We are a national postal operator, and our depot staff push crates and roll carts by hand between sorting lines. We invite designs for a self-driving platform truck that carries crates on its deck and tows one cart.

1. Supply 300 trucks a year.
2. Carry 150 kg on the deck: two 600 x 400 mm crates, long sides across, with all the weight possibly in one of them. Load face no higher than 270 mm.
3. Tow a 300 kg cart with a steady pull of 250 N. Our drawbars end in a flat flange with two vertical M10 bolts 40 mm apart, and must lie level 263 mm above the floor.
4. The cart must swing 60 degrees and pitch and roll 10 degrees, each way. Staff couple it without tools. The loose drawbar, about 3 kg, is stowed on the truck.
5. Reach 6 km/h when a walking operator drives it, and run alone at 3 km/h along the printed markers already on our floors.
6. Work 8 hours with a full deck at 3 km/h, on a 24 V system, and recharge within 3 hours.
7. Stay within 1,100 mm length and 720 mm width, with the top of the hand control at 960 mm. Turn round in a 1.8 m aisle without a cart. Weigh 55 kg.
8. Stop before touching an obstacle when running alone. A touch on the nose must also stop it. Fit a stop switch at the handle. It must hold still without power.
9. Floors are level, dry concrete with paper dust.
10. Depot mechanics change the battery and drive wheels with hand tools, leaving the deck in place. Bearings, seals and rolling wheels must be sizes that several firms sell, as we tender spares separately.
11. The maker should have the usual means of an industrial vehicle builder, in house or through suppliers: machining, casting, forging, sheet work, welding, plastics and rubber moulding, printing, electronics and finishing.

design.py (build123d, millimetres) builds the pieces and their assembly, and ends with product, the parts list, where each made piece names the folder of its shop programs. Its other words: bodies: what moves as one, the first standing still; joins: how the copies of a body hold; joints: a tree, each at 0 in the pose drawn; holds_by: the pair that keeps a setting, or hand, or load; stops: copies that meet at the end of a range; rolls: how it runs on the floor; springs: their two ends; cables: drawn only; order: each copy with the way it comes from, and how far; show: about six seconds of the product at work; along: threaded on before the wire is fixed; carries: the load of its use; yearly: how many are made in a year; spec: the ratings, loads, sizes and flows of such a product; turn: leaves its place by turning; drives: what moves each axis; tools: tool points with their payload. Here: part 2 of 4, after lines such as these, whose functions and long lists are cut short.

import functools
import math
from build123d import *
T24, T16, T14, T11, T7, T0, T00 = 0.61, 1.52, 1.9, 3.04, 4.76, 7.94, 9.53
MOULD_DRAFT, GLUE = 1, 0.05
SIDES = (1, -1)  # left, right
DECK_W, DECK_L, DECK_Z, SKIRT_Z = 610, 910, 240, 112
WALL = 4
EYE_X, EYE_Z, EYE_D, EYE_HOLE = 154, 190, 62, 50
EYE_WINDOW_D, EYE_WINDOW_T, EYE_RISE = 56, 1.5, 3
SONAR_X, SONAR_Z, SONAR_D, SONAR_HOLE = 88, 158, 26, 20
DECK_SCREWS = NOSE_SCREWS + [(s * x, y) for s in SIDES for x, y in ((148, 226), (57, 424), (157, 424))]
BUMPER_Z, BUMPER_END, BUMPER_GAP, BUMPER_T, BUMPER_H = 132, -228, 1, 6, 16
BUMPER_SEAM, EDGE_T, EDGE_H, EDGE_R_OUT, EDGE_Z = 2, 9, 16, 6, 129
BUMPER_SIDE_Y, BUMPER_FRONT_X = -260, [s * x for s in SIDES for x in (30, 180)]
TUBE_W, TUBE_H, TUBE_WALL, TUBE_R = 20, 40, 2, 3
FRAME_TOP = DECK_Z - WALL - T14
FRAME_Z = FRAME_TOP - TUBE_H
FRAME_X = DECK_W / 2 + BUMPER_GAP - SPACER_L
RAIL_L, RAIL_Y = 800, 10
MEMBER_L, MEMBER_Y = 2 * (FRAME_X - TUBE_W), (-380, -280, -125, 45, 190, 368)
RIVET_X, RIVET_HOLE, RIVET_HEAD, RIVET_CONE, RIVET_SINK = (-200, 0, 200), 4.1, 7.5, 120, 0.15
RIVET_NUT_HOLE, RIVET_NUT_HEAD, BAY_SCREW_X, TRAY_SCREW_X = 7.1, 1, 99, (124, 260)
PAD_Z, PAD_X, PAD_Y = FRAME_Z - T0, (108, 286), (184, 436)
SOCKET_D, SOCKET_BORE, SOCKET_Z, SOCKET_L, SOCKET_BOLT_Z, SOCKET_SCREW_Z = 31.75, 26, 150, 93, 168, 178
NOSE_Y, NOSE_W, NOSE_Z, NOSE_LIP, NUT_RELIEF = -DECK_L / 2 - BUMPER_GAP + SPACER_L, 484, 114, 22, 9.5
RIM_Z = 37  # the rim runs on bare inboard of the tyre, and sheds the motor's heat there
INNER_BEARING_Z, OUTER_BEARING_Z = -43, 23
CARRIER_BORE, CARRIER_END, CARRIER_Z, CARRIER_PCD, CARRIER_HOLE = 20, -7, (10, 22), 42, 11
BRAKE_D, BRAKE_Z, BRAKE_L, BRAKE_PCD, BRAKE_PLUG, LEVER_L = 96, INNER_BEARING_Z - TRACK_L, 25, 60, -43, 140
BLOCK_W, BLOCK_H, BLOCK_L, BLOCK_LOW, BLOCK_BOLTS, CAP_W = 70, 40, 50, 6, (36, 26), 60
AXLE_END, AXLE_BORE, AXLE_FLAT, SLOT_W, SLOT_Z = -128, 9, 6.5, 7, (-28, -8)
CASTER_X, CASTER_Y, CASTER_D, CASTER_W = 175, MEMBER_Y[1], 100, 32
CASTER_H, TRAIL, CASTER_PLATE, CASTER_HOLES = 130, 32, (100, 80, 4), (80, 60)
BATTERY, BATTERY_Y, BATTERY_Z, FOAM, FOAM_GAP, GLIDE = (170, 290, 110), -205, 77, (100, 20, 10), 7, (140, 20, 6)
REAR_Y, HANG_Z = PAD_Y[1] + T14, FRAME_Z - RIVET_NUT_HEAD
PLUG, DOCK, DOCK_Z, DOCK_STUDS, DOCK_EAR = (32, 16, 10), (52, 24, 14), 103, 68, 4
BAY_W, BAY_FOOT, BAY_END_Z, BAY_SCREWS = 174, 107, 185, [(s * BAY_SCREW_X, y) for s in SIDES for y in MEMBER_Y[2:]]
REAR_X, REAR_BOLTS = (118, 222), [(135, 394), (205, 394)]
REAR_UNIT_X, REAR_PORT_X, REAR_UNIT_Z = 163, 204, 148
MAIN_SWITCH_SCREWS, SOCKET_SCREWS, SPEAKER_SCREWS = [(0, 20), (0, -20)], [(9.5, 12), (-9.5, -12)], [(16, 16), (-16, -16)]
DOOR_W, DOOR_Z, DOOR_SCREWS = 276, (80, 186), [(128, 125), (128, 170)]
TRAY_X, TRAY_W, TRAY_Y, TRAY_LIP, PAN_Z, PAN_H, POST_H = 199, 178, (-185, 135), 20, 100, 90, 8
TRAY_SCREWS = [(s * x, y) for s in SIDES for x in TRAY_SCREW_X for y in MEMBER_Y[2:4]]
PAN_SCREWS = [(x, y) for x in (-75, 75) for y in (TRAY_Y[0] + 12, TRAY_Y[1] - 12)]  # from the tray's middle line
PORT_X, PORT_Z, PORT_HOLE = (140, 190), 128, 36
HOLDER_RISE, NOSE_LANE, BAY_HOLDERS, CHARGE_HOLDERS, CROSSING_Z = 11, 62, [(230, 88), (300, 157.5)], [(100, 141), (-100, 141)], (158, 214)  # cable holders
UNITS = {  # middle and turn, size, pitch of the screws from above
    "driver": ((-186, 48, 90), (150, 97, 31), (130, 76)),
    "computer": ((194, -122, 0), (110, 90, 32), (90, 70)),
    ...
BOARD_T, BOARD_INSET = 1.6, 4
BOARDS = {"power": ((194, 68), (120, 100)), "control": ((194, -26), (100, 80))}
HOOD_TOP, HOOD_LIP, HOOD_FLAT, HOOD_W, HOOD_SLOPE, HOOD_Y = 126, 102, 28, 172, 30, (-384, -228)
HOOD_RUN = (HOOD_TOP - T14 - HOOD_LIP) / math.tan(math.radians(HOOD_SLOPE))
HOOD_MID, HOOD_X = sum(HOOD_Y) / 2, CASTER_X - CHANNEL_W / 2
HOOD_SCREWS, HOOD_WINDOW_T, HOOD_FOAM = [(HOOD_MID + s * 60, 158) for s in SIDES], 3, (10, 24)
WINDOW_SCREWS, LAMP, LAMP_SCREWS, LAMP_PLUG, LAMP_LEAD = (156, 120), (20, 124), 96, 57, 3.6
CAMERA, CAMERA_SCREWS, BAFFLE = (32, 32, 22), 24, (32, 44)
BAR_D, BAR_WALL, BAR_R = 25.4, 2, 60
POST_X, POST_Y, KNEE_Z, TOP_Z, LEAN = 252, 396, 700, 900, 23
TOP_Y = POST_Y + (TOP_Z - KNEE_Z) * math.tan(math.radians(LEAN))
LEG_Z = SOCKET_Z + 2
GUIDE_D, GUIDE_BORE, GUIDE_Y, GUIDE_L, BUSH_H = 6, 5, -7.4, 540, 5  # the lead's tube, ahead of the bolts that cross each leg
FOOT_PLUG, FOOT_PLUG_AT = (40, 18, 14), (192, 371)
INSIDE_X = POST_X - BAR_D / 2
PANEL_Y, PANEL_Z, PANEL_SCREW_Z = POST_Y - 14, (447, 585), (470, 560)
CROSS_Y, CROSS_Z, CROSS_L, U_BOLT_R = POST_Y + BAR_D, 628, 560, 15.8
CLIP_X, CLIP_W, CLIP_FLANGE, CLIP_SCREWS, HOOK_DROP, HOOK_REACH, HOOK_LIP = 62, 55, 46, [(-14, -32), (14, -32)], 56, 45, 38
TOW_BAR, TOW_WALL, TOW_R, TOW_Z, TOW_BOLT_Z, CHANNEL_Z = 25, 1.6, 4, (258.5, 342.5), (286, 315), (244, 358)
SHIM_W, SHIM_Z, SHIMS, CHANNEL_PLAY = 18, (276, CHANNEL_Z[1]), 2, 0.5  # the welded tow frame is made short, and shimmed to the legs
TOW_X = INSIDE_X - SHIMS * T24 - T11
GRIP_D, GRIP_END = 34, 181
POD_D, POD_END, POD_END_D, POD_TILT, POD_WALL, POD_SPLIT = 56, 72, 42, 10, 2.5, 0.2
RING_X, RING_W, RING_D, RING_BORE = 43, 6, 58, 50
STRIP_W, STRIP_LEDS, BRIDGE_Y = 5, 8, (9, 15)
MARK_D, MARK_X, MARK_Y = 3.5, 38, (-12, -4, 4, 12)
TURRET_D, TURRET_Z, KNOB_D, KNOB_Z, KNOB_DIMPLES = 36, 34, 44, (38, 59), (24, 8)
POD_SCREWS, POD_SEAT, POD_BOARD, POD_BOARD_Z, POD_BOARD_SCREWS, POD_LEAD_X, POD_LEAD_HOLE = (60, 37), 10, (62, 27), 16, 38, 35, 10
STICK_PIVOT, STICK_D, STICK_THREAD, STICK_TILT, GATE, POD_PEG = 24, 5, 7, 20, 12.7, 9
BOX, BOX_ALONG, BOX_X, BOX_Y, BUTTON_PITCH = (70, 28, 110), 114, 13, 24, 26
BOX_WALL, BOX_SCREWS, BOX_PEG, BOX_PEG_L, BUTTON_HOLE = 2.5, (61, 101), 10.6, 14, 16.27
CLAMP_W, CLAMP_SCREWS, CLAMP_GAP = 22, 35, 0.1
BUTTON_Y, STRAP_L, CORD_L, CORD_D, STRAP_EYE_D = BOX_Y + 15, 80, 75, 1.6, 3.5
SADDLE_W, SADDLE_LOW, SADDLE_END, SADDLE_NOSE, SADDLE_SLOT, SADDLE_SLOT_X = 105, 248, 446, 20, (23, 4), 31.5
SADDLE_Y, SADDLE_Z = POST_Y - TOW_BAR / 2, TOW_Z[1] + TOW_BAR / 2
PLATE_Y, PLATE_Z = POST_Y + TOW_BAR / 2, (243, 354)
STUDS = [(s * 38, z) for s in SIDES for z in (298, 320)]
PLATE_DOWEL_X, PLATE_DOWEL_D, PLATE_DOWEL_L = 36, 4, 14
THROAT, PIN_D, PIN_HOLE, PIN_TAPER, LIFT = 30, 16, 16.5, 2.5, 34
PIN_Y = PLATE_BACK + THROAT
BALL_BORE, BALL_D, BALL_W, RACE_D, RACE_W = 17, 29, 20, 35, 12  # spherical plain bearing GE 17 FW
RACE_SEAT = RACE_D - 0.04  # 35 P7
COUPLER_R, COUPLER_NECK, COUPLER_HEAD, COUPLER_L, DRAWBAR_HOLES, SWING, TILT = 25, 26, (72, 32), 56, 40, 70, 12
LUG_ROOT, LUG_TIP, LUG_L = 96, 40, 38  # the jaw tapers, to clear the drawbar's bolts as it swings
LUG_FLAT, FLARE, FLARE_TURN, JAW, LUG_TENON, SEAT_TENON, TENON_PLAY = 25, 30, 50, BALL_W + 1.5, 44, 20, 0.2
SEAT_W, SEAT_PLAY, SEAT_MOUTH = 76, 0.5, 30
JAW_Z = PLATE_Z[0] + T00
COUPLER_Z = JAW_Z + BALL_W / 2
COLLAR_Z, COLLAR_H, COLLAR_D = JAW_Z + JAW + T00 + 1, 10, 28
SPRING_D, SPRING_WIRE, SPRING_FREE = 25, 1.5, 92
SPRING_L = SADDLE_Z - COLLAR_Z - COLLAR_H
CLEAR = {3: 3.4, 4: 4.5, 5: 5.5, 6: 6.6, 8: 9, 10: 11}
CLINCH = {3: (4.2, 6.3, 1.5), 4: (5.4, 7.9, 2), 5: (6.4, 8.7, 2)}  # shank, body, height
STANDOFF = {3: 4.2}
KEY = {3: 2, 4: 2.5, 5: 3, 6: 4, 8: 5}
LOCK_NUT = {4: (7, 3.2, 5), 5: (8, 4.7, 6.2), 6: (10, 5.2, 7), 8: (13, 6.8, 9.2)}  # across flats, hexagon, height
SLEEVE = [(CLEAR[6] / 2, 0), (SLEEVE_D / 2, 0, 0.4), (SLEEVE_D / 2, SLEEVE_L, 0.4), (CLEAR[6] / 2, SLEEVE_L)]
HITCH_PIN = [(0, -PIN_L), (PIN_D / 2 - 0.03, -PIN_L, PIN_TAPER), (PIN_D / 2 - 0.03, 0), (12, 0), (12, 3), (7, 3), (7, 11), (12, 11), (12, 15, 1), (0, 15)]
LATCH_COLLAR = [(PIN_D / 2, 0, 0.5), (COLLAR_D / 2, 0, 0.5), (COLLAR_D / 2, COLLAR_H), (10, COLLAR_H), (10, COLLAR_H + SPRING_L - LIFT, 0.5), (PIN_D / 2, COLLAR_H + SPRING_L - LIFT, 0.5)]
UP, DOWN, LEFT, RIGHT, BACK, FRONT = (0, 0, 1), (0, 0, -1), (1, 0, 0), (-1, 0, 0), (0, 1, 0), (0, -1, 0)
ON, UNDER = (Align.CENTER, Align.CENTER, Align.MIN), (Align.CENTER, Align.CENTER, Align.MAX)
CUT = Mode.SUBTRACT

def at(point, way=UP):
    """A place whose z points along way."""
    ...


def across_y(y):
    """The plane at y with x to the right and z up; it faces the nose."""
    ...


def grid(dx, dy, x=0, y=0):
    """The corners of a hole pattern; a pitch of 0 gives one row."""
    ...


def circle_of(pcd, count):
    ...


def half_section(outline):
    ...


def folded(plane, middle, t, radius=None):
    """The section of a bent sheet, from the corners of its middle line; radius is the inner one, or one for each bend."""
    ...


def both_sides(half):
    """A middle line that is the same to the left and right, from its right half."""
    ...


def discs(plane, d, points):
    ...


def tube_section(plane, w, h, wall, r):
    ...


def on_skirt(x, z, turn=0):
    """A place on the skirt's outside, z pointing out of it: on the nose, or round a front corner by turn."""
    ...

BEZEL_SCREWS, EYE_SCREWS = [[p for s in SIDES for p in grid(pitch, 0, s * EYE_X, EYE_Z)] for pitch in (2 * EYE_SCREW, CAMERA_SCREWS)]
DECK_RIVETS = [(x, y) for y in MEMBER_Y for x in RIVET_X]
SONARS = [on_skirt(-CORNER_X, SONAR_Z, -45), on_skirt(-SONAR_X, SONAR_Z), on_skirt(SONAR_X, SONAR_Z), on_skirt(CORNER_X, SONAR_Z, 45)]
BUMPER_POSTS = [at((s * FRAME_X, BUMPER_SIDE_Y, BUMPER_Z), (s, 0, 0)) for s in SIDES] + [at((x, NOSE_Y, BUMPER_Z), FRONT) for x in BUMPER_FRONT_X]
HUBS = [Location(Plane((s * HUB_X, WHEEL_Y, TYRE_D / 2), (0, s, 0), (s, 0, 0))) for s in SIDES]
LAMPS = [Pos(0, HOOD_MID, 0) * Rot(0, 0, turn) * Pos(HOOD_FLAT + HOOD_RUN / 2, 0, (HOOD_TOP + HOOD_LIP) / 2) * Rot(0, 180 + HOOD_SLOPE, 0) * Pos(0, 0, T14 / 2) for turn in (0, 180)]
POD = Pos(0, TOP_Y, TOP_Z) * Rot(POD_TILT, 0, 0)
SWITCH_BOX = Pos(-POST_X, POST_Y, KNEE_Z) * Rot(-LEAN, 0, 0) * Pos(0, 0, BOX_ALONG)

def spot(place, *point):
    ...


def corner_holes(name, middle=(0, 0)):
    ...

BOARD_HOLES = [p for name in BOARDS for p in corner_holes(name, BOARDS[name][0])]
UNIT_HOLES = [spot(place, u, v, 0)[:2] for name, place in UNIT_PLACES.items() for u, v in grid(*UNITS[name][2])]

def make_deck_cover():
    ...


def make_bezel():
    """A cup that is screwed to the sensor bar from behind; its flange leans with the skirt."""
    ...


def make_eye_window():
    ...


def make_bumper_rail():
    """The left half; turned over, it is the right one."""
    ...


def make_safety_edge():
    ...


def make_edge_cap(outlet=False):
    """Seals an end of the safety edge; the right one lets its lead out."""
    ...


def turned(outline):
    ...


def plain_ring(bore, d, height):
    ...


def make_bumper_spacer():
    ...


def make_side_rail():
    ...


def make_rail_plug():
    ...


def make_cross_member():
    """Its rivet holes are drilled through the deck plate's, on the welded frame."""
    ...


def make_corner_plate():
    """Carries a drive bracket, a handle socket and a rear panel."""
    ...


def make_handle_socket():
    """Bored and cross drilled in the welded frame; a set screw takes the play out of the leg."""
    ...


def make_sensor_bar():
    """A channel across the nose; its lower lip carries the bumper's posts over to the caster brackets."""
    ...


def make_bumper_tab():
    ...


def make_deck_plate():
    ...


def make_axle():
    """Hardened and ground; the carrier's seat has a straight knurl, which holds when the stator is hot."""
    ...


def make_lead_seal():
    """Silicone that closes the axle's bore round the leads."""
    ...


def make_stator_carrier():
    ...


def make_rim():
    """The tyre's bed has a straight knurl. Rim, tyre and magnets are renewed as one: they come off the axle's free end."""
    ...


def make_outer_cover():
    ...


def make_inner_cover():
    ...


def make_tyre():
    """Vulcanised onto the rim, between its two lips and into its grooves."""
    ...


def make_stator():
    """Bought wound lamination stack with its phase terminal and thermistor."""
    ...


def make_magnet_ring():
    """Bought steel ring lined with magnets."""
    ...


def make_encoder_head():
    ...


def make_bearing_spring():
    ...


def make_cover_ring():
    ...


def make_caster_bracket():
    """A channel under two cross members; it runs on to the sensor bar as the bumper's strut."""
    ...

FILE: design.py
def rear_panel(side, holes):
    """An angle under a corner plate, with the given (diameter, places) in its face."""
    face, y, top = across_y(REAR_Y), REAR_Y - T14 / 2, PAD_Z - T14 / 2
    with BuildPart() as panel:
        extrude(folded(Plane.YZ.offset(side * sum(REAR_X) / 2), [(y, SKIRT_Z), (y, top), (REAR_BOLTS[0][1] - 11, top)], T14), (REAR_X[1] - REAR_X[0]) / 2, both=True)
        extrude(discs(Plane.XY.offset(PAD_Z), CLEAR[6], [(side * x, y) for x, y in REAR_BOLTS]), -T14, mode=CUT)
        for d, places in [(CLINCH[5][0], [(side * x, z) for x, z in DOOR_SCREWS]), *holes]:
            extrude(discs(face, d, places), T14, mode=CUT)
    return panel.part


def around(x, offsets):
    return [(x + u, REAR_UNIT_Z + v) for u, v in offsets]


REAR_UNIT_SCREWS = around(-REAR_UNIT_X, MAIN_SWITCH_SCREWS) + around(-REAR_PORT_X, SOCKET_SCREWS) + around(REAR_UNIT_X, SPEAKER_SCREWS)


def make_switch_panel():
    return rear_panel(-1, [(28, [(-REAR_UNIT_X, REAR_UNIT_Z)]), (24, [(-REAR_PORT_X, REAR_UNIT_Z)]), (CLEAR[3], REAR_UNIT_SCREWS[:4])])  # 24: XLR D cut-out


def make_speaker_panel():
    return rear_panel(1, [(4.5, around(REAR_UNIT_X, [(0, 0)] + circle_of(15, 6) + circle_of(29, 12))), (10.2, [(REAR_PORT_X, REAR_UNIT_Z)]), (CLEAR[3], REAR_UNIT_SCREWS[4:])])


def make_main_switch():
    with BuildPart() as switch:
        Box(38, 48, 30, align=UNDER)
        Cylinder(13.5, 6, align=ON)
        with Locations((0, 0, 6)):
            Box(7, 25, 9, align=ON)
        extrude(discs(Plane.XY, 3, MAIN_SWITCH_SCREWS), -6, mode=CUT)
    return switch.part


def make_charge_socket():
    with BuildPart() as socket:
        Box(26, 31, 6, align=UNDER)
        with Locations((0, 0, 3)):
            Cylinder(11.8, 28, align=UNDER)
            Cylinder(9.6, 16, align=UNDER, mode=CUT)
        extrude(discs(Plane.XY, 3, [(-x, y) for x, y in SOCKET_SCREWS]), -6, mode=CUT)
    return socket.part


def make_speaker():
    with BuildPart() as speaker:
        Box(40, 40, 6, align=UNDER)
        revolve(half_section([(0, -20), (11, -20), (11, -12), (18, -6), (0, -6)]), Axis.Z)
        revolve(half_section([(0, -5), (6, -5), (17, 0), (0, 0)]), Axis.Z, mode=CUT)
        extrude(discs(Plane.XY, 3, SPEAKER_SCREWS), -6, mode=CUT)
    return speaker.part


def make_antenna():
    return turned([(0, -12), (5, -12), (5, 0), (14, 0), (14, 10, 3), (0, 10)])


# ---------------------------------------------------------------- trays, pans and electronics
def make_belly_pan():
    """Let down on the floor, it slides out under the skirt."""
    x, low = (TRAY_W + 3 * T14) / 2, T14 / 2
    with BuildPart() as pan:
        extrude(folded(across_y(TRAY_Y[0]), both_sides([(x, low), (x, PAN_H)]), T14), TRAY_Y[1] - TRAY_Y[0], dir=BACK)
        extrude(discs(Plane.XY, CLEAR[6], PAN_SCREWS), T14, mode=CUT)
        with BuildSketch():  # vents under the driver and the computer
            with Locations(*[(0, UNITS[name][0][1]) for name in ("driver", "computer")]), GridLocations(12, 1, 6, 1):
                SlotOverall(50, 4, rotation=90)
        extrude(amount=T14, mode=CUT)
    return pan.part


def pan_screws(side):
    return [(side * TRAY_X + x, y) for x, y in PAN_SCREWS]


def hung_tray(side, holes):
    """A roof with two end walls, screwed up under the frame; holes: further (diameter, places) in the roof."""
    (front, rear), low, top = (TRAY_Y[0] + T14 / 2, TRAY_Y[1] - T14 / 2), PAN_Z + 1.5 * T14, HANG_Z - T14 / 2
    with BuildPart() as tray:
        extrude(folded(Plane.YZ.offset(side * TRAY_X), [(front + TRAY_LIP, low), (front, low), (front, top), (rear, top), (rear, low), (rear - TRAY_LIP, low)], T14), TRAY_W / 2, both=True)
        extrude(discs(Plane.XY.offset(PAN_Z + T14), CLINCH[5][0], pan_screws(side)), T14, mode=CUT)
        extrude(discs(Plane.XZ, PORT_HOLE, [(side * x, PORT_Z) for x in PORT_X]), DECK_L / 2, both=True, mode=CUT)
        for d, places in [(CLEAR[6], TRAY_SCREWS), (CLEAR[4], UNIT_HOLES), *holes]:
            extrude(discs(Plane.XY.offset(HANG_Z), d, [(x, y) for x, y in places if x * side > 0]), -T14, mode=CUT)
    return tray.part


def make_electronics_tray():
    return hung_tray(1, [(STANDOFF[3], BOARD_HOLES)])


def make_drive_tray():
    return hung_tray(-1, [])


def make_camera_hood():
    """Spans between the caster brackets, and is screwed to both."""
    top, lip, wall = HOOD_TOP - T14 / 2, HOOD_LIP + T14 / 2, HOOD_X - T14 / 2
    with BuildPart() as hood:
        extrude(folded(across_y(HOOD_MID), both_sides([(HOOD_FLAT, top), (HOOD_FLAT + HOOD_RUN, lip), (wall, lip), (wall, HOOD_SCREWS[0][1] + 8)]), T14), (HOOD_Y[1] - HOOD_Y[0]) / 2, both=True)
        extrude(discs(Plane.XY.offset(HOOD_TOP), 16, [(0, HOOD_MID)]), -T14, mode=CUT)
        extrude(discs(Plane.XY.offset(HOOD_TOP), CLEAR[3], grid(CAMERA_SCREWS, 0, 0, HOOD_MID)), -T14, mode=CUT)
        extrude(discs(Plane.XY.offset(HOOD_LIP), CLINCH[3][0], grid(*WINDOW_SCREWS, 0, HOOD_MID)), T14, mode=CUT)
        extrude(discs(Plane.YZ, CLEAR[5], HOOD_SCREWS), HOOD_X, both=True, mode=CUT)
        for lamp in LAMPS:
            extrude(discs(Plane(lamp), CLINCH[3][0], grid(0, LAMP_SCREWS)), -T14, mode=CUT)
    return hood.part


def hood_end_outline():
    """The hood's mouth from its top down, with a notch in one slope for a lamp's lead."""
    top, slope = HOOD_TOP - T14, math.radians(HOOD_SLOPE)
    near = HOOD_FLAT - T14 / 2 * math.tan(slope / 2)
    far, height = near + HOOD_RUN, HOOD_FOAM[1]
    notch = [(x, z - top) for x, _, z in (spot(LAMPS[0], u, 0, v) for u, v in ((1.5, 0), (1.5, LAMP_LEAD + 1.5), (-1.5, LAMP_LEAD + 1.5), (-1.5, 0)))]
    return [(-far, -height), (far, -height), (far, HOOD_LIP - top), *notch[::-1], (near, 0), (-near, 0), (-far, HOOD_LIP - top)]


def make_hood_end():
    """Closed-cell foam that shuts the hood against dust; the window presses on its lower edge."""
    with BuildPart() as end:
        with BuildSketch():
            Polygon(*hood_end_outline(), align=None)
        extrude(amount=HOOD_FOAM[0])
    return end.part


def make_lens_baffle():
    """Black foam from the hood to the window: it keeps the lamps' light off the lens."""
    return plain_ring(*BAFFLE, HOOD_FOAM[1])


def flat_plate(size, t, d, holes):
    with BuildPart() as plate:
        with BuildSketch():
            RectangleRounded(*size, 2)
            with Locations(*holes):
                Circle(d / 2, mode=CUT)
        extrude(amount=t)
    return plate.part


def make_lamp_window():
    return flat_plate((HOOD_W, HOOD_Y[1] - HOOD_Y[0]), HOOD_WINDOW_T, 3.6, grid(*WINDOW_SCREWS))


def make_lamp_board():
    return flat_plate(LAMP, BOARD_T, 3.2, grid(0, LAMP_SCREWS))


def make_power_board():
    return flat_plate(BOARDS["power"][1], BOARD_T, 3.2, corner_holes("power"))


def make_control_board():
    return flat_plate(BOARDS["control"][1], BOARD_T, 3.2, corner_holes("control"))


def make_handle_board():
    return flat_plate(POD_BOARD, BOARD_T, 3.2, grid(POD_BOARD_SCREWS, 0))


TERMINALS = {
    "driver": {"plus": (62, 30), "minus": (40, 38), "left motor": (62, -14), "left encoder": (62, -36), "right motor": (62, 8), "right encoder": (40, -20),
               "can": (-62, -30), "logic": (-62, -8), "torque off": (-62, 20)},
    "computer": {"supply": (42, 12), "control": (42, 32), "antenna": (-40, 32), "left camera": (18, -32), "floor camera": (0, -32), "right camera": (-18, -32)},
    "contactor": {"in": (16, 8), "logic": (0, 14), "out": (0, -14), "coil": (-17, -10), "mirror": (-17, 8)},
    "fuse": {"in": (0, -18), "out": (0, 18)},
    "logic fuse": {"in": (0, 10), "out": (0, -6)},
    "busbar": {"battery": (0, -22), "driver": (0, 22), "logic": (0, 0)},
    "safety": {"box": (-35, 46), "charger": (-12, 46), "torque off": (12, 46), "mirror": (35, 46), "board": (-25, -30), "edge": (25, -30)}}
TERMINAL_H = 4


def make_unit(name):
    """A bought unit on a tray: tapped in its base, its plugs and studs on the other face."""
    _, (w, d, h), pitch = UNITS[name]
    with BuildPart() as unit:
        with BuildSketch():
            RectangleRounded(w, d, 4)
        extrude(amount=h - TERMINAL_H)
        if w > 100:
            with Locations((-12, 0, h - TERMINAL_H)), GridLocations(7, 1, 9, 1):
                Box(3.5, 36, 16, mode=CUT)  # cooling fins
        with Locations(*[(x, y, h - TERMINAL_H) for x, y in TERMINALS[name].values()]):
            Box(11, 9, TERMINAL_H, align=ON)
        extrude(discs(Plane.XY, 4, grid(*pitch)), 8, mode=CUT)
    return unit.part


def make_camera():
    with BuildPart() as camera:
        Box(*CAMERA, align=UNDER)
        fillet(camera.edges().filter_by(Axis.Z), 3)
        Cylinder(7, 7, align=ON)  # M12 x 0.5 lens
        extrude(discs(Plane.XY, 3, grid(CAMERA_SCREWS, 0)), -7, mode=CUT)
        extrude(discs(Plane.XY, CLEAR[3], grid(0, CAMERA_SCREWS)), -CAMERA[2], mode=CUT)
    return camera.part


SONAR_L = 24


def make_sonar():
    body = SONAR_HOLE / 2 - 0.1
    with BuildPart() as sonar:
        revolve(half_section([(0, -SONAR_L), (4, -SONAR_L), (4, -16), (body, -16, 1), (body, 0), (SONAR_D / 2, 0), (SONAR_D / 2, 1.6, 0.8), (8.5, 1.6), (8.5, 1), (7.5, 1), (7.5, 1.6), (0, 1.6)]), Axis.Z)
        with BuildSketch(Plane.YZ):  # two barbs catch behind the skirt
            for s in SIDES:
                Polygon(*[(s * y, z) for y, z in ((body - 1, -WALL - 0.15), (body - 1, -12), (body + 0.6, -WALL - 0.15))][::s], align=None)
        extrude(amount=1.5, both=True)
    return sonar.part


def make_grommet():
    r = PORT_HOLE / 2
    return turned([(r - 3, -2), (r + 3, -2, 0.8), (r + 3, 0), (r, 0), (r, T14), (r + 1.2, T14), (r + 1.2, T14 + 1), (r - 1, T14 + 3), (r - 3, T14 + 3)])


def make_cable_holder():
    with BuildPart() as holder:
        Box(20, 19, 2, align=ON)
        with BuildSketch(Plane.XZ):
            Rectangle(8, HOLDER_RISE, align=(Align.CENTER, Align.MIN))
            with Locations((0, HOLDER_RISE)):
                SlotOverall(24, 8)
                SlotOverall(21, 5, mode=CUT)
        extrude(amount=5, both=True)
    return holder.part


# ---------------------------------------------------------------- handle
HOOP = [(POST_X, POST_Y, LEG_Z), (POST_X, POST_Y, KNEE_Z), (POST_X, TOP_Y, TOP_Z), (-POST_X, TOP_Y, TOP_Z), (-POST_X, POST_Y, KNEE_Z), (-POST_X, POST_Y, LEG_Z)]
LEG_HOLES = [(CLEAR[8], SOCKET_BOLT_Z), *((CLEAR[6], z) for z in TOW_BOLT_Z), *((CLEAR[5], z) for z in PANEL_SCREW_Z)]
WALL_HOLES = [(POD_LEAD_HOLE, POD * at((POD_LEAD_X, 0, 0), UP)), (POD_PEG, POD * at((0, 0, 0), DOWN)), (BOX_PEG + 0.4, SWITCH_BOX * at((0, 0, 0), BACK))]  # for a lead and two pegs


def make_handle_hoop():
    with BuildPart() as hoop:
        with BuildLine() as path:
            FilletPolyline(HOOP, radius=BAR_R)
        with BuildSketch(Plane(HOOP[0])):
            Circle(BAR_D / 2)
            Circle(BAR_D / 2 - BAR_WALL, mode=CUT)
        sweep(path=path.line)
        for d, z in LEG_HOLES:
            extrude(discs(Plane.YZ, d, [(POST_Y, z)]), DECK_W / 2, both=True, mode=CUT)
        for d, place in WALL_HOLES:
            with Locations(place):
                Cylinder(d / 2, BAR_D, align=ON, mode=CUT)
    return hoop.part


def make_grip():
    return turned([(BAR_D / 2, 0), (GRIP_D / 2, 0), (GRIP_D / 2, GRIP_END - POD_END), (BAR_D / 2, GRIP_END - POD_END)])


def make_handle_panel():
    x, y, gap = INSIDE_X - T16 / 2, PANEL_Y + T16 / 2, 2 * T16 + 1
    low, top = PANEL_Z[0] + T16 / 2, PANEL_Z[1] - T16 / 2
    with BuildPart() as panel:
        extrude(folded(Plane.XY.offset(sum(PANEL_Z) / 2), both_sides([(x, y), (x, POST_Y + 12)]), T16), (PANEL_Z[1] - PANEL_Z[0]) / 2 - gap, both=True)
        extrude(folded(Plane.YZ, [(POST_Y + 8, low), (y, low), (y, top), (POST_Y + 8, top)], T16), INSIDE_X - gap, both=True)
        extrude(discs(Plane.YZ, CLINCH[5][0], [(POST_Y, z) for z in PANEL_SCREW_Z]), POST_X, both=True, mode=CUT)
    return panel.part


U_BOLT_X = [s * POST_X + k * U_BOLT_R for s in SIDES for k in SIDES]


def make_crossbar():
    with BuildPart() as bar:
        with BuildSketch(Plane.YZ):
            Circle(BAR_D / 2)
            Circle(BAR_D / 2 - BAR_WALL, mode=CUT)
        extrude(amount=CROSS_L / 2, both=True)
        extrude(discs(Plane.XZ, CLEAR[6], [(x, 0) for x in U_BOLT_X]), BAR_D, both=True, mode=CUT)
        extrude(discs(Plane.XZ, RIVET_HOLE, grid(2 * CLIP_X, 0)), -BAR_D, mode=CUT)
    return bar.part


def make_tube_plug():
    r = BAR_D / 2 - BAR_WALL + 0.02
    return turned([(r - 2, -9), (r, -9, 0.8), (r, 0), (BAR_D / 2, 0), (BAR_D / 2, 3, 1.2), (0, 3), (0, 0), (r - 2, 0)])


def make_leg_bush():
    """Bonded into the leg; it holds the lead's guide against the front of the bore."""
    r = BAR_D / 2 - BAR_WALL - 2 * GLUE
    with BuildPart() as bush:
        revolve(half_section([(0, -BUSH_H), (BAR_D / 2 - 0.2, -BUSH_H, 1), (BAR_D / 2 - 0.2, 0), (r, 0), (r, 8, 0.6), (0, 8)]), Axis.Z)
        extrude(discs(Plane.XY, GUIDE_D + 4 * GLUE, [(0, GUIDE_Y)]), 8, both=True, mode=CUT)
        with Locations((0, -r, 0)):
            Box(GUIDE_D - 1, GUIDE_D, 8, align=ON, mode=CUT)
    return bush.part


def make_lead_guide():
    """Goes in before any bolt; its tip lies against the front of the knee."""
    return plain_ring(GUIDE_BORE, GUIDE_D, GUIDE_L)


def make_lead_bush():
    """Keeps the joystick's lead off the edge of its hole."""
    r = POD_LEAD_HOLE / 2 + 0.02
    return turned([(r - 1.2, -4), (r, -4, 0.4), (r, 0), (r + 1, 0), (r + 1, 1), (r - 1.2, 1, 0.5)])


def make_foot_plug():
    """A mated pair; the handle's half passes up through the socket."""
    with BuildPart() as plug:
        Box(*FOOT_PLUG, align=UNDER)
        chamfer(plug.edges().filter_by(Axis.X), 2)
    return plug.part


U_BOLT_L = 47


def make_u_bolt():
    with BuildPart() as bolt:
        with BuildLine() as path:
            Line((U_BOLT_R, U_BOLT_L), (U_BOLT_R, 0))
            ThreePointArc((U_BOLT_R, 0), (0, -U_BOLT_R), (-U_BOLT_R, 0))
            Line((-U_BOLT_R, 0), (-U_BOLT_R, U_BOLT_L))
        sweep(discs(across_y(U_BOLT_L), 6, [(U_BOLT_R, 0)]), path.line)
    return bolt.part


def make_clip_strap():
    r, foot = (BAR_D + T14) / 2, (T14 - BAR_D) / 2
    with BuildPart() as strap:
        extrude(folded(Plane.YZ, [(-CLIP_FLANGE, foot), (-r, foot), (-r, r), (r, r), (r, -10)], T14, [2, 9, 9]), CLIP_W / 2, both=True)
        extrude(discs(Plane.XY, CLEAR[5], CLIP_SCREWS), -BAR_D, mode=CUT)
        extrude(discs(Plane.XZ, RIVET_HOLE, [(0, 0)]), -BAR_D, mode=CUT)
    return strap.part


def make_clip_hook():
    """Closes the strap under the crossbar, and holds the drawbar when it is stowed."""
    r = (BAR_D + T14) / 2
    with BuildPart() as hook:
        extrude(folded(Plane.YZ, [(-CLIP_FLANGE, -r), (r, -r), (r, -HOOK_DROP), (HOOK_REACH, -HOOK_DROP), (HOOK_REACH, -26), (HOOK_REACH + 8, -14)], T14, 4), CLIP_W / 2, both=True)
        with Locations(*[(s * CLIP_W / 2, HOOK_REACH, -32) for s in SIDES]):
            Box(CLIP_W - HOOK_LIP, 30, 30, align=ON, mode=CUT)
        fillet([e for e in hook.faces().sort_by(Axis.Y)[-1].edges() if e.length < 2 * T14], 8)
        extrude(discs(Plane.XY, CLEAR[5], CLIP_SCREWS), -BAR_D, mode=CUT)
    return hook.part


def make_tow_bar():
    with BuildPart() as bar:
        extrude(tube_section(Plane.YZ, TOW_BAR, TOW_BAR, TOW_WALL, TOW_R), TOW_X, both=True)
        extrude(discs(Plane.XZ, CLEAR[4], grid(2 * PLATE_DOWEL_X, 0)), -TOW_BAR, mode=CUT)  # vents; in the upper bar they take two dowels, which centre the hitch
    return bar.part


def make_tow_channel():
    y, x = BAR_D / 2 + CHANNEL_PLAY + T11 / 2, TOW_X + T11 / 2 - POST_X
    with BuildPart() as channel:
        extrude(folded(Plane.XY.offset(CHANNEL_Z[0]), [(2, y), (x, y), (x, -y), (2, -y)], T11), CHANNEL_Z[1] - CHANNEL_Z[0], dir=UP)
        extrude(discs(Plane.YZ, CLEAR[6], [(0, z) for z in TOW_BOLT_Z]), -BAR_D, mode=CUT)
    return channel.part


def make_tow_shim():
    """Two go between each channel and its leg; one more or one less takes up what welding left."""
    return flat_plate((SHIM_W, SHIM_Z[1] - SHIM_Z[0]), T24, CLEAR[6], [(0, z - sum(SHIM_Z) / 2) for z in TOW_BOLT_Z])


RING_NEAR, RING_FAR, RING_SEAT = RING_X - 0.3, RING_X + RING_W + 0.3, RING_BORE / 2 - 0.1


def pod_profile(half):
    """A section along the top bar, the same to the left and right."""
    with BuildSketch() as section:
        with BuildLine():
            Polyline(both_sides(half + [(half[-1][0], 0)]), close=True)
        make_face()
    return section.sketch


def pod_outside(side):
    """The pod as a solid: a barrel with a groove for each light ring, and on top the joystick's turret."""
    r = POD_D / 2
    with BuildPart() as body:
        revolve(pod_profile([(RING_NEAR - 0.2, r), (RING_NEAR, RING_SEAT), (RING_FAR, RING_SEAT), (RING_FAR + 0.2, r), (RING_FAR + 6, r - 1), (POD_END - 0.2, POD_END_D / 2), (POD_END, BAR_D / 2)]), Axis.X)
        if side > 0:
            revolve(half_section([(0, 18), (TURRET_D / 2 + 2, 18), (TURRET_D / 2 - 1, TURRET_Z, 1.5), (0, TURRET_Z)]), Axis.Z)
            with Locations(*[(s * MARK_X, y, math.sqrt(r ** 2 - y ** 2) + MARK_D / 2 + 0.4) for s in SIDES for y in MARK_Y]):
                Sphere(MARK_D / 2 + 1, rotation=(0, 90, 0), mode=CUT)  # indicator dimples
        split(bisect_by=Plane.XY.offset(side * POD_SPLIT), keep=Keep.TOP if side > 0 else Keep.BOTTOM)
    return body.part


def pod_half(side):
    """A half shell round the top bar, with four screw bosses."""
    r, w, outside = POD_D / 2 - POD_WALL, POD_WALL, pod_outside(side)
    with BuildPart() as half:
        add(outside)
        revolve(pod_profile([(RING_NEAR - w - 0.4, r), (RING_NEAR - w, RING_SEAT - w), (RING_FAR + w, RING_SEAT - w), (RING_FAR + w + 0.4, r - 0.4), (RING_FAR + 5.5, r - 1), (POD_END - w - 0.3, POD_END_D / 2 - 1.5), (POD_END - w, BAR_D / 2)]), Axis.X, mode=CUT)
        Cylinder(BAR_D / 2, 3 * POD_END, rotation=(0, 90, 0), mode=CUT)
        with BuildSketch(Plane.XY.offset(side * POD_SPLIT)):
            with Locations(*grid(*POD_SCREWS)):
                Circle(4 if side > 0 else 4.3)
            with Locations(*grid(POD_SCREWS[0], POD_SCREWS[1] + 12)):
                Rectangle(1.2, 8)
        extrude(amount=side * POD_D / 2, taper=-MOULD_DRAFT)
        add(outside, mode=Mode.INTERSECT)
        with BuildSketch():  # each groove is open to its light strip, but for two bridges
            with Locations(*grid(2 * RING_X + RING_W, 0)):
                Rectangle(RING_W - 0.2, 2 * BRIDGE_Y[0])
                with Locations(*grid(0, BRIDGE_Y[1] + POD_D / 2)):
                    Rectangle(RING_W - 0.2, POD_D / 2 - BRIDGE_Y[1])
        extrude(amount=side * POD_D / 2, taper=MOULD_DRAFT, mode=CUT)
    return half.part


def make_pod_top():
    half, outside, posts = pod_half(1), pod_outside(1), Plane.XY.offset(POD_BOARD_Z + BOARD_T)
    with BuildPart() as top:
        add(half)
        revolve(half_section([(0, 16), (TURRET_D / 2 - 0.2, 16), (TURRET_D / 2 - 3, TURRET_Z - POD_WALL), (0, TURRET_Z - POD_WALL)]), Axis.Z, mode=CUT)
        with BuildSketch(Plane.XY.offset(TURRET_Z)):  # the gate ends the lever's travel and takes the hand's force
            RectangleRounded(GATE, GATE, STICK_D / 2)
        extrude(amount=-POD_WALL, mode=CUT)
        extrude(discs(posts, 6, grid(POD_BOARD_SCREWS, 0)), 13, taper=-MOULD_DRAFT)
        add(outside, mode=Mode.INTERSECT)
        extrude(discs(posts, 2.5, grid(POD_BOARD_SCREWS, 0)), 8.5, taper=MOULD_DRAFT, mode=CUT)
        with BuildPart(mode=CUT):  # cored down to the wall behind each insert
            extrude(discs(Plane.XY, 4, grid(*POD_SCREWS)), POD_D / 2, taper=MOULD_DRAFT / 2)
            Cylinder(POD_D / 2 - POD_WALL, 2 * POD_END, rotation=(0, 90, 0), mode=Mode.INTERSECT)
    return top.part


def screw_wells():
    with BuildPart() as wells:
        extrude(discs(Plane.XY.offset(-POD_SEAT), 6, grid(*POD_SCREWS)), -POD_D / 2, taper=-MOULD_DRAFT)
    return wells.part


def make_pod_bottom():
    half, outside, wells, peg = pod_half(-1), pod_outside(-1), screw_wells(), Plane.XY.offset(3 - BAR_D / 2)
    with BuildPart() as bottom:
        with BuildSketch(Plane.XY.offset(-6)):  # a rib braces the peg
            Rectangle(1.3, POD_D)
        extrude(amount=-POD_D / 2, taper=-MOULD_DRAFT / 2)
        Cylinder(BAR_D / 2 + 0.2, POD_D, rotation=(0, 90, 0), mode=CUT)
        extrude(discs(peg, POD_PEG - 0.4, [(0, 0)]), -POD_D / 2, taper=-MOULD_DRAFT / 2)  # the peg keeps the pod upright
        add(outside, mode=Mode.INTERSECT)
        add(half)
        extrude(discs(peg, 5.4, [(0, 0)]), -15.5, taper=MOULD_DRAFT / 2, mode=CUT)
        extrude(discs(Plane.XY, CLEAR[3] + 0.2, grid(*POD_SCREWS)), -POD_SEAT, taper=MOULD_DRAFT / 2, mode=CUT)
        add(wells, mode=CUT)
    return bottom.part


def make_light_ring():
    with BuildPart() as ring:
        with BuildSketch():
            Circle(RING_D / 2)
            Circle(RING_BORE / 2 - 0.05, mode=CUT)
            split(bisect_by=Plane.XZ.offset(-POD_SPLIT), keep=Keep.BOTTOM)
        extrude(amount=RING_W / 2, both=True)
    return ring.part


def make_light_strip():
    """Bought strip, wound round the top bar under a light ring."""
    with BuildPart() as strip:
        revolve(half_section([(BAR_D / 2, -STRIP_W / 2), (BAR_D / 2 + 0.5, -STRIP_W / 2), (BAR_D / 2 + 0.5, STRIP_W / 2), (BAR_D / 2, STRIP_W / 2)]), Axis.Z)
        with PolarLocations(BAR_D / 2 + 0.8, STRIP_LEDS):
            Box(1, 2, 2)
    return strip.part


def make_joystick_body():
    low = POD_BOARD_Z + BOARD_T - STICK_PIVOT
    with BuildPart() as body:
        with Locations((0, 0, low)):
            Box(17, 17, 10.4, align=ON)
        Cylinder(5.9, 13.1, rotation=(0, 90, 0), mode=CUT)
        Cylinder(1.03, 17, rotation=(0, 90, 0), mode=CUT)
    return body.part


def make_joystick_gimbal():
    with BuildPart() as gimbal:
        Box(13, 9, 4)
        Cylinder(1, 17, rotation=(0, 90, 0))
        Box(9, 5.5, 4, mode=CUT)
        Cylinder(1.03, 9, rotation=(90, 0, 0), mode=CUT)
    return gimbal.part


def make_joystick_lever():
    with BuildPart() as lever:
        Cylinder(2.7, 5.4, rotation=(90, 0, 0))
        Cylinder(1, 9, rotation=(90, 0, 0))
        Cylinder(STICK_D / 2, KNOB_Z[0] - STICK_PIVOT, align=ON)
        Cylinder(2, KNOB_Z[0] + STICK_THREAD - STICK_PIVOT, align=ON)  # M4
    return lever.part

def make_knob():
    low, top = KNOB_Z
    with BuildPart() as knob:
        with BuildSketch(Plane.XZ):
            with BuildLine():
                Polyline((12, low + 6), (6, low + 3), (5, low), (2.5, low), (2.5, low + 9), (0, low + 9), (0, top - 0.8), (4, top - 0.8), (5, top))
                ThreePointArc((5, top), (12, top - 1), (18.5, top - 3.5))
                ThreePointArc((18.5, top - 3.5), (KNOB_D / 2, top - 8), (18, low + 7.5))
                Line((18, low + 7.5), (12, low + 6))
            make_face()
        revolve(axis=Axis.Z)
        with Locations(*[(x, y, top + 1.2) for x, y in circle_of(*KNOB_DIMPLES)]):
            Sphere(3, mode=CUT)
    return knob.part


BOX_RIM = across_y(BOX_Y + BOX_WALL)
BUTTONS = [Pos(BOX_X + s * BUTTON_PITCH / 2, BOX_Y + BOX_WALL, BOX[2] / 2) * Rot(-MOULD_DRAFT, 0, 0) * Pos(0, BUTTON_Y - BOX_Y - BOX_WALL, 0) for s in SIDES]
STRAP_EYE = (0, BUTTON_Y, -BOX[2] / 2 - 3.5)


def box_outline(inset=0):
    with BuildSketch(BOX_RIM) as outline:
        with Locations((BOX_X, 0)):
            RectangleRounded(BOX[0] - 2 * inset, BOX[2] - 2 * inset, 6 - inset)
    return outline.sketch


def make_box_base():
    """The switch box's back, with its saddle on the upright."""
    back, length = across_y(BOX_Y), CLAMP_SCREWS + 8
    with BuildPart() as base:
        extrude(box_outline(), BOX_WALL)
        with BuildSketch(back):
            RectangleRounded(length, CLAMP_W, 4)
        extrude(amount=BOX_Y - CLAMP_GAP, taper=MOULD_DRAFT / 2)
        with BuildSketch(back):
            RectangleRounded(length - 5, CLAMP_W - 5, 1.5)
            with Locations(*grid(length, 0)):
                Rectangle(16, 8, mode=CUT)
        extrude(amount=BOX_Y, taper=-MOULD_DRAFT / 2, mode=CUT)
        Cylinder(BAR_D / 2, 2 * CLAMP_W, mode=CUT)
        extrude(discs(back, BOX_PEG, [(0, 0)]), BOX_PEG_L, taper=MOULD_DRAFT / 2)  # a hollow peg takes the leads into the tube
        extrude(discs(BOX_RIM, BOX_PEG - 2.8, [(0, 0)]), BOX_PEG_L + BOX_WALL, taper=MOULD_DRAFT / 2, mode=CUT)
        extrude(discs(Plane.XZ, 4, grid(CLAMP_SCREWS, 0)), -BOX_Y, taper=MOULD_DRAFT / 2, mode=CUT)
        extrude(discs(BOX_RIM, CLEAR[3], grid(*BOX_SCREWS, BOX_X)), BOX_WALL, mode=CUT)
    return base.part


def make_box_clamp():
    with BuildPart() as clamp:
        with BuildSketch():
            Circle(BAR_D / 2 + 2)
            RectangleRounded(CLAMP_SCREWS + 8, 12, 1)
            Circle(BAR_D / 2, mode=CUT)
            split(bisect_by=Plane.XZ.offset(CLAMP_GAP), keep=Keep.TOP)
        extrude(amount=CLAMP_W / 2, both=True)
        extrude(discs(Plane.XZ, CLEAR[3], grid(CLAMP_SCREWS, 0)), 8, mode=CUT)
    return clamp.part


def box_outside():
    with BuildPart() as body:
        extrude(box_outline(), BOX_WALL - BOX[1], taper=MOULD_DRAFT)
        fillet(body.faces().sort_by(Axis.Y)[-1].edges(), 2)
        with BuildSketch(BOX_RIM):  # rib for the strap's eye
            with Locations((0, STRAP_EYE[2] + 0.5)):
                RectangleRounded(3, 9, 1)
        extrude(amount=BOX_Y - BUTTON_Y - 3, taper=MOULD_DRAFT)
    return body.part


def box_moulding():
    outside = box_outside()
    with BuildPart() as box:
        add(outside)
        with BuildSketch(BOX_RIM):
            with Locations((BOX_X, 0)):
                Rectangle(BOX[0] - 2 * BOX_WALL, BOX[2] - 2 * BOX_WALL)
            with Locations(*grid(BOX_SCREWS[0] + 4, BOX_SCREWS[1] + 4, BOX_X)):
                RectangleRounded(9, 9, 2.5, mode=CUT)
        extrude(amount=2 * BOX_WALL - BOX[1], taper=MOULD_DRAFT, mode=CUT)
        extrude(discs(BOX_RIM, 2.5, grid(*BOX_SCREWS, BOX_X)), 2 * BOX_WALL - BOX[1], taper=MOULD_DRAFT / 2, mode=CUT)
    return box.part


def make_switch_box():
    moulding = box_moulding()
    with BuildPart() as box:
        add(moulding)
        with Locations(*BUTTONS):
            Cylinder(BUTTON_HOLE / 2, 4 * BOX_WALL, mode=CUT)
        with Locations(at(STRAP_EYE, LEFT)):
            Cylinder(STRAP_EYE_D / 2, 6, mode=CUT)
    return box.part


BUTTON_L = 26


def make_push_switch():
    with BuildPart() as switch:
        Box(18, 18, 4, align=ON)
        chamfer(switch.faces().sort_by(Axis.Z)[-1].edges(), 1)
        Cylinder(8, BUTTON_L, align=UNDER)
        with BuildSketch(Plane.XZ):
            for s in SIDES:
                Polygon(*[(s * x, z) for x, z in ((7, -BOX_WALL - 0.1), (7, -10), (BUTTON_HOLE / 2 + 0.5, -BOX_WALL - 0.1))][::s], align=None)
        extrude(amount=1.5, both=True)
    return switch.part


def make_strap():
    """A loop of webbing on a loop of cord."""
    with BuildPart() as strap:
        with BuildSketch(Plane.YZ):
            with Locations((0, -CORD_L - STRAP_L / 2)):
                SlotOverall(STRAP_L, 12, rotation=90)
                SlotOverall(STRAP_L - 3, 9, rotation=90, mode=CUT)
        extrude(amount=10, both=True)
        with BuildLine(Plane.XZ) as cord:
            FilletPolyline((4.5, -CORD_L - 0.8), (4.5, 0), (-4.5, 0), (-4.5, -CORD_L - 0.8), radius=2)
        sweep(discs(Plane.XY.offset(-CORD_L - 0.8), CORD_D, [(4.5, 0)]), cord.line)
    return strap.part


# ---------------------------------------------------------------- hitch
def make_hitch_saddle():
    y, top = SADDLE_Y - T11 / 2, SADDLE_Z + T11 / 2
    with BuildPart() as saddle:
        extrude(folded(Plane.YZ, [(y, SADDLE_LOW), (y, top), (SADDLE_END, top)], T11), SADDLE_W / 2, both=True)
        fillet(saddle.edges().filter_by(Axis.Z).group_by(Axis.Y)[-1], 10)
        extrude(discs(Plane.XY.offset(SADDLE_Z), 2 * SADDLE_NOSE, [(0, PIN_Y)]), T11)
        with BuildSketch(Plane.XY.offset(SADDLE_Z)):
            with Locations((0, PIN_Y)):
                Circle(PIN_HOLE / 2)
            with Locations(*grid(2 * SADDLE_SLOT_X, 0, 0, PLATE_Y + SADDLE_SLOT[1] / 2)):
                RectangleRounded(*SADDLE_SLOT, 1)
        extrude(amount=T11, mode=CUT)
        extrude(discs(across_y(SADDLE_Y), 6, STUDS), T11, mode=CUT)
    return saddle.part


PLATE_DOWELS = grid(2 * PLATE_DOWEL_X, 0, 0, TOW_Z[1])


def make_hitch_plate():
    """Its three slots take the tenons of the lugs and the seat, and set the jaw for welding."""
    with BuildPart() as plate:
        with BuildSketch():
            with Locations((0, sum(PLATE_Z) / 2)):
                RectangleRounded(SADDLE_W, PLATE_Z[1] - PLATE_Z[0], 4)
            slot = T00 + TENON_PLAY
            for z, w, t in ((JAW_Z - T00, LUG_TENON, 2 * T00), (COUPLER_Z, SEAT_TENON, slot), (JAW_Z + JAW + slot / 2, LUG_TENON, slot)):
                with Locations((0, z)):
                    Rectangle(w + TENON_PLAY, t, mode=CUT)
        extrude(amount=T0)
        extrude(discs(Plane.XY, CLEAR[6], STUDS), T0, mode=CUT)
        extrude(discs(Plane.XY, PLATE_DOWEL_D, PLATE_DOWELS), T0, mode=CUT)
    return plate.part


def make_hitch_sleeve():
    return turned(SLEEVE)


def tenon(width):
    """It ends short of the plate's front, and is plug welded there."""
    with BuildSketch() as sketch:
        with Locations((0, -THROAT)):
            Rectangle(width, T0 - 2, align=(Align.CENTER, Align.MAX))
    return sketch.sketch


def lug_blank():
    with BuildPart() as blank:
        with BuildSketch() as plan:
            with BuildLine():
                Polyline(both_sides([(LUG_TIP / 2, LUG_L), (LUG_ROOT / 2, -THROAT)]), close=True)
            make_face()
            fillet(plan.vertices().group_by(Axis.Y)[-1], 8)
            add(tenon(LUG_TENON))
        extrude(amount=T00)
    return blank.part


def make_hitch_lug():
    """Wide at its root, as it is also the coupler's tilt stop and bears a foot on it. The two lugs' bevels funnel the coupler in."""
    blank = lug_blank()
    with BuildPart() as lug:
        add(blank)
        for turn in (-FLARE_TURN, 0, FLARE_TURN):  # the side bevels let the drawbar dip when it is swung out
            split(bisect_by=Plane(Rot(0, 0, turn) * Pos(0, LUG_FLAT, 0) * Rot(FLARE, 0, 0)))
        Cylinder(PIN_HOLE / 2, T00, align=ON, mode=CUT)
    return lug.part


def make_hitch_seat():
    """Its V seats the coupler's eye under the pin, and its two horns end the swing."""
    r = COUPLER_R + SEAT_PLAY
    with BuildPart() as seat:
        with BuildSketch():
            Rectangle(SEAT_W, THROAT, align=(Align.CENTER, Align.MAX))
            add(tenon(SEAT_TENON))
            Circle(r, mode=CUT)
            for width, angle in ((2 * r, SEAT_MOUTH), (COUPLER_NECK, SWING)):
                with Locations(*[Rot(0, 0, s * angle) for s in SIDES]):
                    Rectangle(width, SEAT_W, align=(Align.CENTER, Align.MIN), mode=CUT)
        extrude(amount=T00 / 2, both=True)
    return seat.part


def make_coupler():
    """The robot's end of the drawbar, with a spherical bearing in its eye; the drawbar takes two M10."""
    with BuildPart() as coupler:
        with BuildSketch() as plan:
            Circle(COUPLER_R)
            Rectangle(COUPLER_NECK, COUPLER_L, align=(Align.CENTER, Align.MIN))
            with Locations((0, COUPLER_L)):
                RectangleRounded(*COUPLER_HEAD, 8)
            fillet([v for v in plan.vertices() if abs(abs(v.X) - COUPLER_NECK / 2) < 0.01], 4)
            Circle(RACE_SEAT / 2, mode=CUT)
            with Locations(*grid(DRAWBAR_HOLES, 0, 0, COUPLER_L)):
                Circle(CLEAR[10] / 2, mode=CUT)
        extrude(amount=T00 / 2, both=True)
    return coupler.part


def make_coupler_ball():
    with BuildPart() as ball:
        Sphere(BALL_D / 2)
        Cylinder(BALL_D, BALL_W, mode=Mode.INTERSECT)
        Cylinder(BALL_BORE / 2, BALL_D, mode=CUT)
    return ball.part


def make_coupler_race():
    with BuildPart() as race:
        revolve(half_section([(0, -RACE_W / 2), (RACE_D / 2, -RACE_W / 2, 0.6), (RACE_D / 2, RACE_W / 2, 0.6), (0, RACE_W / 2)]), Axis.Z)
        Sphere(BALL_D / 2 + 0.04, mode=CUT)
    return race.part


def make_hitch_pin():
    return turned(HITCH_PIN)


def make_latch_collar():
    with BuildPart() as collar:
        revolve(half_section(LATCH_COLLAR), Axis.Z)
        extrude(discs(Plane.YZ, 5, [(0, COLLAR_H / 2)]), COLLAR_D, mode=CUT)
    return collar.part


def make_latch_spring():
    return plain_ring(SPRING_D - 2 * SPRING_WIRE, SPRING_D, SPRING_L)


# ---------------------------------------------------------------- standard parts
def screw(d, length, head, key, shank_top=0):
    top = max(z for _, z, *_ in head)
    with BuildPart() as piece:
        revolve(half_section([(0, -length), (d / 2, -length, min(0.12 * d, 0.6)), (d / 2, shank_top), *head, (0, top)]), Axis.Z)
        with BuildSketch(Plane.XY.offset(top)):
            RegularPolygon(key / 2, 6, major_radius=False)
        extrude(amount=-0.35 * d, mode=CUT)
    return piece.part


@functools.cache
def make_button_screw(d, length):
    r, h = {6: 5.25, 8: 7}.get(d, 0.95 * d), 0.55 * d
    return screw(d, length, [(r, 0), (r, 0.15 * h), (0.9 * r, 0.4 * h), (0.7 * r, 0.75 * h), (0.42 * r, h)], KEY[d])


@functools.cache
def make_cap_screw(d, length):
    r = {3: 2.75, 5: 4.25, 8: 6.5}[d]
    return screw(d, length, [(r, 0), (r, d, 0.09 * d)], {3: 2.5, 5: 4, 8: 6}[d])


def make_hex_bolt(d, length):
    with BuildPart() as bolt:
        revolve(half_section([(0, -length), (d / 2, -length, 0.6), (d / 2, 0), (0, 0)]), Axis.Z)
        with BuildSketch():
            RegularPolygon(LOCK_NUT[d][0] / 2, 6, major_radius=False)
        extrude(amount=0.66 * d)
    return bolt.part


def make_flat_screw(d, length):
    return screw(d, length, [(1.12 * d, 0)], KEY[d], -0.62 * d)


def make_set_screw(d, length):
    return screw(d, length, [(d / 2, 0)], d / 2, -1)


@functools.cache
def make_tapping_screw(length):
    with BuildPart() as piece:
        revolve(half_section([(0, -length), (0.3, -length), (1.45, 2.3 - length), (1.45, 0), (2.75, 0), (2.75, 1.4), (1.8, 2.4), (0, 2.4)]), Axis.Z)
        with Locations((0, 0, 2.4)):
            Box(2.8, 0.7, 2.4, mode=CUT)
            Box(0.7, 2.8, 2.4, mode=CUT)
    return piece.part


def nut(d, flats, hexagon, height):
    with BuildPart() as piece:
        with BuildSketch():
            RegularPolygon(flats / 2, 6, major_radius=False)
        extrude(amount=hexagon)
        if height > hexagon:
            with Locations((0, 0, hexagon)):
                Cone(0.47 * flats, 0.4 * flats, height - hexagon, align=ON)
        Cylinder(d / 2, height, align=ON, mode=CUT)
    return piece.part


@functools.cache
def make_lock_nut(d):
    return nut(d, *LOCK_NUT[d])


@functools.cache
def make_clinch_nut(d):
    shank, body, h = CLINCH[d]
    return turned([(d / 2, -0.9), (shank / 2, -0.9), (shank / 2, 0), (body / 2, 0), (body / 2, h), (d / 2, h)])


@functools.cache
def make_dowel(d, length):
    return turned([(0, 0), (d / 2, 0, 0.1 * d), (d / 2, length, 0.1 * d), (0, length)])


def make_standoff(d):
    return plain_ring(d, STANDOFF[d], POST_H)


def make_stud(d, length):
    return turned([(0, 0), (d / 2, 0), (d / 2, length, 0.1 * d), (0, length)])


@functools.cache
def make_insert(d, length):
    return turned([(d / 2, -length), (d / 2 + 0.5, -length), (d / 2 + 0.5, 0), (d / 2, 0)])


def make_blind_rivet(grip, flush):
    """As set."""
    r, rim = RIVET_HOLE / 2, RIVET_HEAD / 2
    head = [(r, (r - rim) / math.tan(math.radians(RIVET_CONE / 2))), (rim, 0), (1.1, 0)] if flush else [(r, 0), (rim, 0), (rim - 0.4, 0.8), (1.1, 1.3)]
    return turned([(1.1, -grip - 3), (r, -grip - 3), (3, -grip - 1.2), (3, -grip), (r, -grip), *head])


RIVET_NUT_THREAD = (-3.5, -9.5)


def make_rivet_nut():
    """M5, as set in a tube's wall."""
    r, (start, end) = RIVET_NUT_HOLE / 2, RIVET_NUT_THREAD
    return turned([(2.5, end), (r, end), (r, start), (4.7, start + 0.5), (4.7, -TUBE_WALL), (r, -TUBE_WALL), (r, 0), (5, 0), (5, RIVET_NUT_HEAD), (2.9, RIVET_NUT_HEAD), (2.9, start), (2.5, start)])


def copies(places, piece):
    return [place * piece for place in places]


def on_hubs(*places):
    return [hub * place for hub in HUBS for place in places or [Pos()]]


def level(points, z, way=UP):
    return [at((x, y, z), way) for x, y in points]


def upright(points, y, way):
    return [at((x, y, z), way) for x, z in points]


def mirrored(points):
    return [(s * x, y) for s in SIDES for x, y in points]


def on_posts(x, heights, out=1):
    return [at((s * x, POST_Y, z), (s * out, 0, 0)) for s in SIDES for z in heights]


if __name__ == "__main__":
    bearings = on_hubs(Pos(0, 0, INNER_BEARING_Z), Pos(0, 0, OUTER_BEARING_Z))
    block = Pos(0, 0, BRAKE_Z - BLOCK_L / 2)
    block_bolts = grid(*BLOCK_BOLTS)
    casters = [Pos(s * CASTER_X, CASTER_Y, CASTER_H) for s in SIDES]
    eyes = [Location(across_y(NOSE_Y)) * Pos(s * EYE_X, EYE_Z) for s in SIDES]
    cameras = [place * Pos(0, 0, -T11) * Rot(0, 0, 90) for place in eyes]
    floor_camera = Pos(0, HOOD_MID, HOOD_TOP) * Rot(180, 0, 0)
    rear = Location(Plane((0, PAD_Y[1], REAR_UNIT_Z), RIGHT, BACK))
    pack_end = Pos(0, BATTERY_Y + BATTERY[1], BATTERY_Z)
    window_screws = grid(*WINDOW_SCREWS, 0, HOOD_MID)
    lamp_screws = [lamp * Pos(x, y) for lamp in LAMPS for x, y in grid(0, LAMP_SCREWS)]
    clips = [Pos(s * CLIP_X, CROSS_Y, CROSS_Z) for s in SIDES]
    strap_eye = (SWITCH_BOX * Pos(STRAP_EYE)).position
    eye = Pos(0, PIN_Y, COUPLER_Z)
    dock_studs = grid(DOCK_STUDS, 0, 0, DOCK_Z)
    holders = [Location(Plane((s * NOSE_LANE, CASTER_Y, FRAME_Z), LEFT, DOWN)) for s in SIDES] + [Location(Plane((0, MEMBER_Y[4] - TUBE_W / 2, CROSSING_Z[1]), UP, FRONT))]
    holders += [Location(Plane((s * (BAY_W / 2 + T14), y, z), UP, (s, 0, 0))) for s, row in zip(SIDES, (BAY_HOLDERS, BAY_HOLDERS + CHARGE_HOLDERS)) for y, z in row]
    holders += [Location(Plane((0, BATTERY_Y - T14, CROSSING_Z[0]), UP, FRONT))]
    push_switch = make_push_switch()
    assembly = Compound(children=[
        Location() * make_deck_cover(),  # Deck cover-1
        *copies(level(DECK_SCREWS, DECK_Z), make_flat_screw(4, 10)),  # Deck screw
        *copies(eyes, make_bezel()),  # Bezel
        *copies([on_skirt(s * EYE_X, EYE_Z) * Pos(0, 0, EYE_RISE - EYE_WINDOW_T) for s in SIDES], make_eye_window()),  # Eye window
        *copies(upright(BEZEL_SCREWS, NOSE_Y, BACK), make_insert(3, 4)),  # Bezel insert
        *copies(upright(BEZEL_SCREWS, NOSE_Y + T11, BACK), make_cap_screw(3, 8)),  # Bezel screw
        *copies(SONARS, make_sonar()),  # Sonar
        *copies(BUMPER_POSTS, make_bumper_spacer()),  # Bumper spacer
        *copies([Pos(0, 0, BUMPER_Z) * Rot(0, turn, 0) for turn in (0, 180)], make_bumper_rail()),  # Bumper rail
        *copies([p * at((0, 0, -T11), DOWN) for p in BUMPER_POSTS], make_button_screw(5, 22)),  # Bumper screw
        Pos(0, 0, EDGE_Z) * make_safety_edge(),  # Safety edge-1
        Pos(0, 0, EDGE_Z) * make_edge_cap(),  # Edge cap-1
        Pos(0, 0, EDGE_Z) * Rot(0, 180, 0) * make_edge_cap(outlet=True),  # Edge outlet-1
        *copies([Pos(s * (FRAME_X - TUBE_W / 2), RAIL_Y, FRAME_Z + TUBE_H / 2) * Rot(0, 0, 90 - 90 * s) for s in SIDES], make_side_rail()),  # Side rail
        *copies([Location(Plane((s * (FRAME_X - TUBE_W / 2), RAIL_Y + k * RAIL_L / 2, FRAME_Z + TUBE_H / 2), LEFT, (0, k, 0))) for k in SIDES for s in SIDES], make_rail_plug()),  # Rail plug
        *copies([Pos(0, y, FRAME_Z + TUBE_H / 2) for y in MEMBER_Y], make_cross_member()),  # Cross member
        *copies([Pos(0, 0, PAD_Z), Pos(0, 0, FRAME_Z) * Rot(0, 180, 0)], make_corner_plate()),  # Corner plate
        *copies([Pos(s * POST_X, POST_Y, SOCKET_Z) for s in SIDES], make_handle_socket()),  # Handle socket
        Location() * make_sensor_bar(),  # Sensor bar-1
        *copies([Pos(s * FRAME_X, BUMPER_SIDE_Y, FRAME_Z) * Rot(0, 0, 90 - 90 * s) for s in SIDES], make_bumper_tab()),  # Bumper tab
        *copies(casters, make_caster_bracket()),  # Caster bracket
        Pos(0, 0, FRAME_TOP) * make_deck_plate(),  # Deck plate-1
        *copies(level(DECK_SCREWS, FRAME_TOP, DOWN), make_clinch_nut(4)),  # Deck nut
        *copies(level(DECK_RIVETS, FRAME_TOP + T14 - RIVET_SINK), make_blind_rivet(T14 - RIVET_SINK + TUBE_WALL, True)),  # Deck rivet
        *copies(level(TRAY_SCREWS + BAY_SCREWS, FRAME_Z, DOWN), make_rivet_nut()),  # Pan nut
        *copies(on_hubs(), make_axle()),  # Axle
        *copies(on_hubs(Pos(0, 0, AXLE_END)), make_lead_seal()),  # Lead seal
        *copies(on_hubs(Pos(0, 0, CARRIER_Z[1])), make_bearing_spring()),  # Bearing spring
        *copies(on_hubs(), make_stator_carrier()),  # Stator carrier
        *copies(on_hubs(), make_stator()),  # Stator
        *copies(on_hubs(), make_encoder_head()),  # Encoder head
        *copies(on_hubs(), make_rim()),  # Rim
        *copies(on_hubs(), make_tyre()),  # Tyre
        *copies(on_hubs(), make_magnet_ring()),  # Magnet ring
        *copies(on_hubs(), make_outer_cover()),  # Outer cover
        *copies(on_hubs(), make_inner_cover()),  # Inner cover
        *copies(on_hubs(Pos(0, 0, 0.6 - RIM_Z), Pos(0, 0, RIM_Z - 0.6)), make_cover_ring()),  # Cover ring
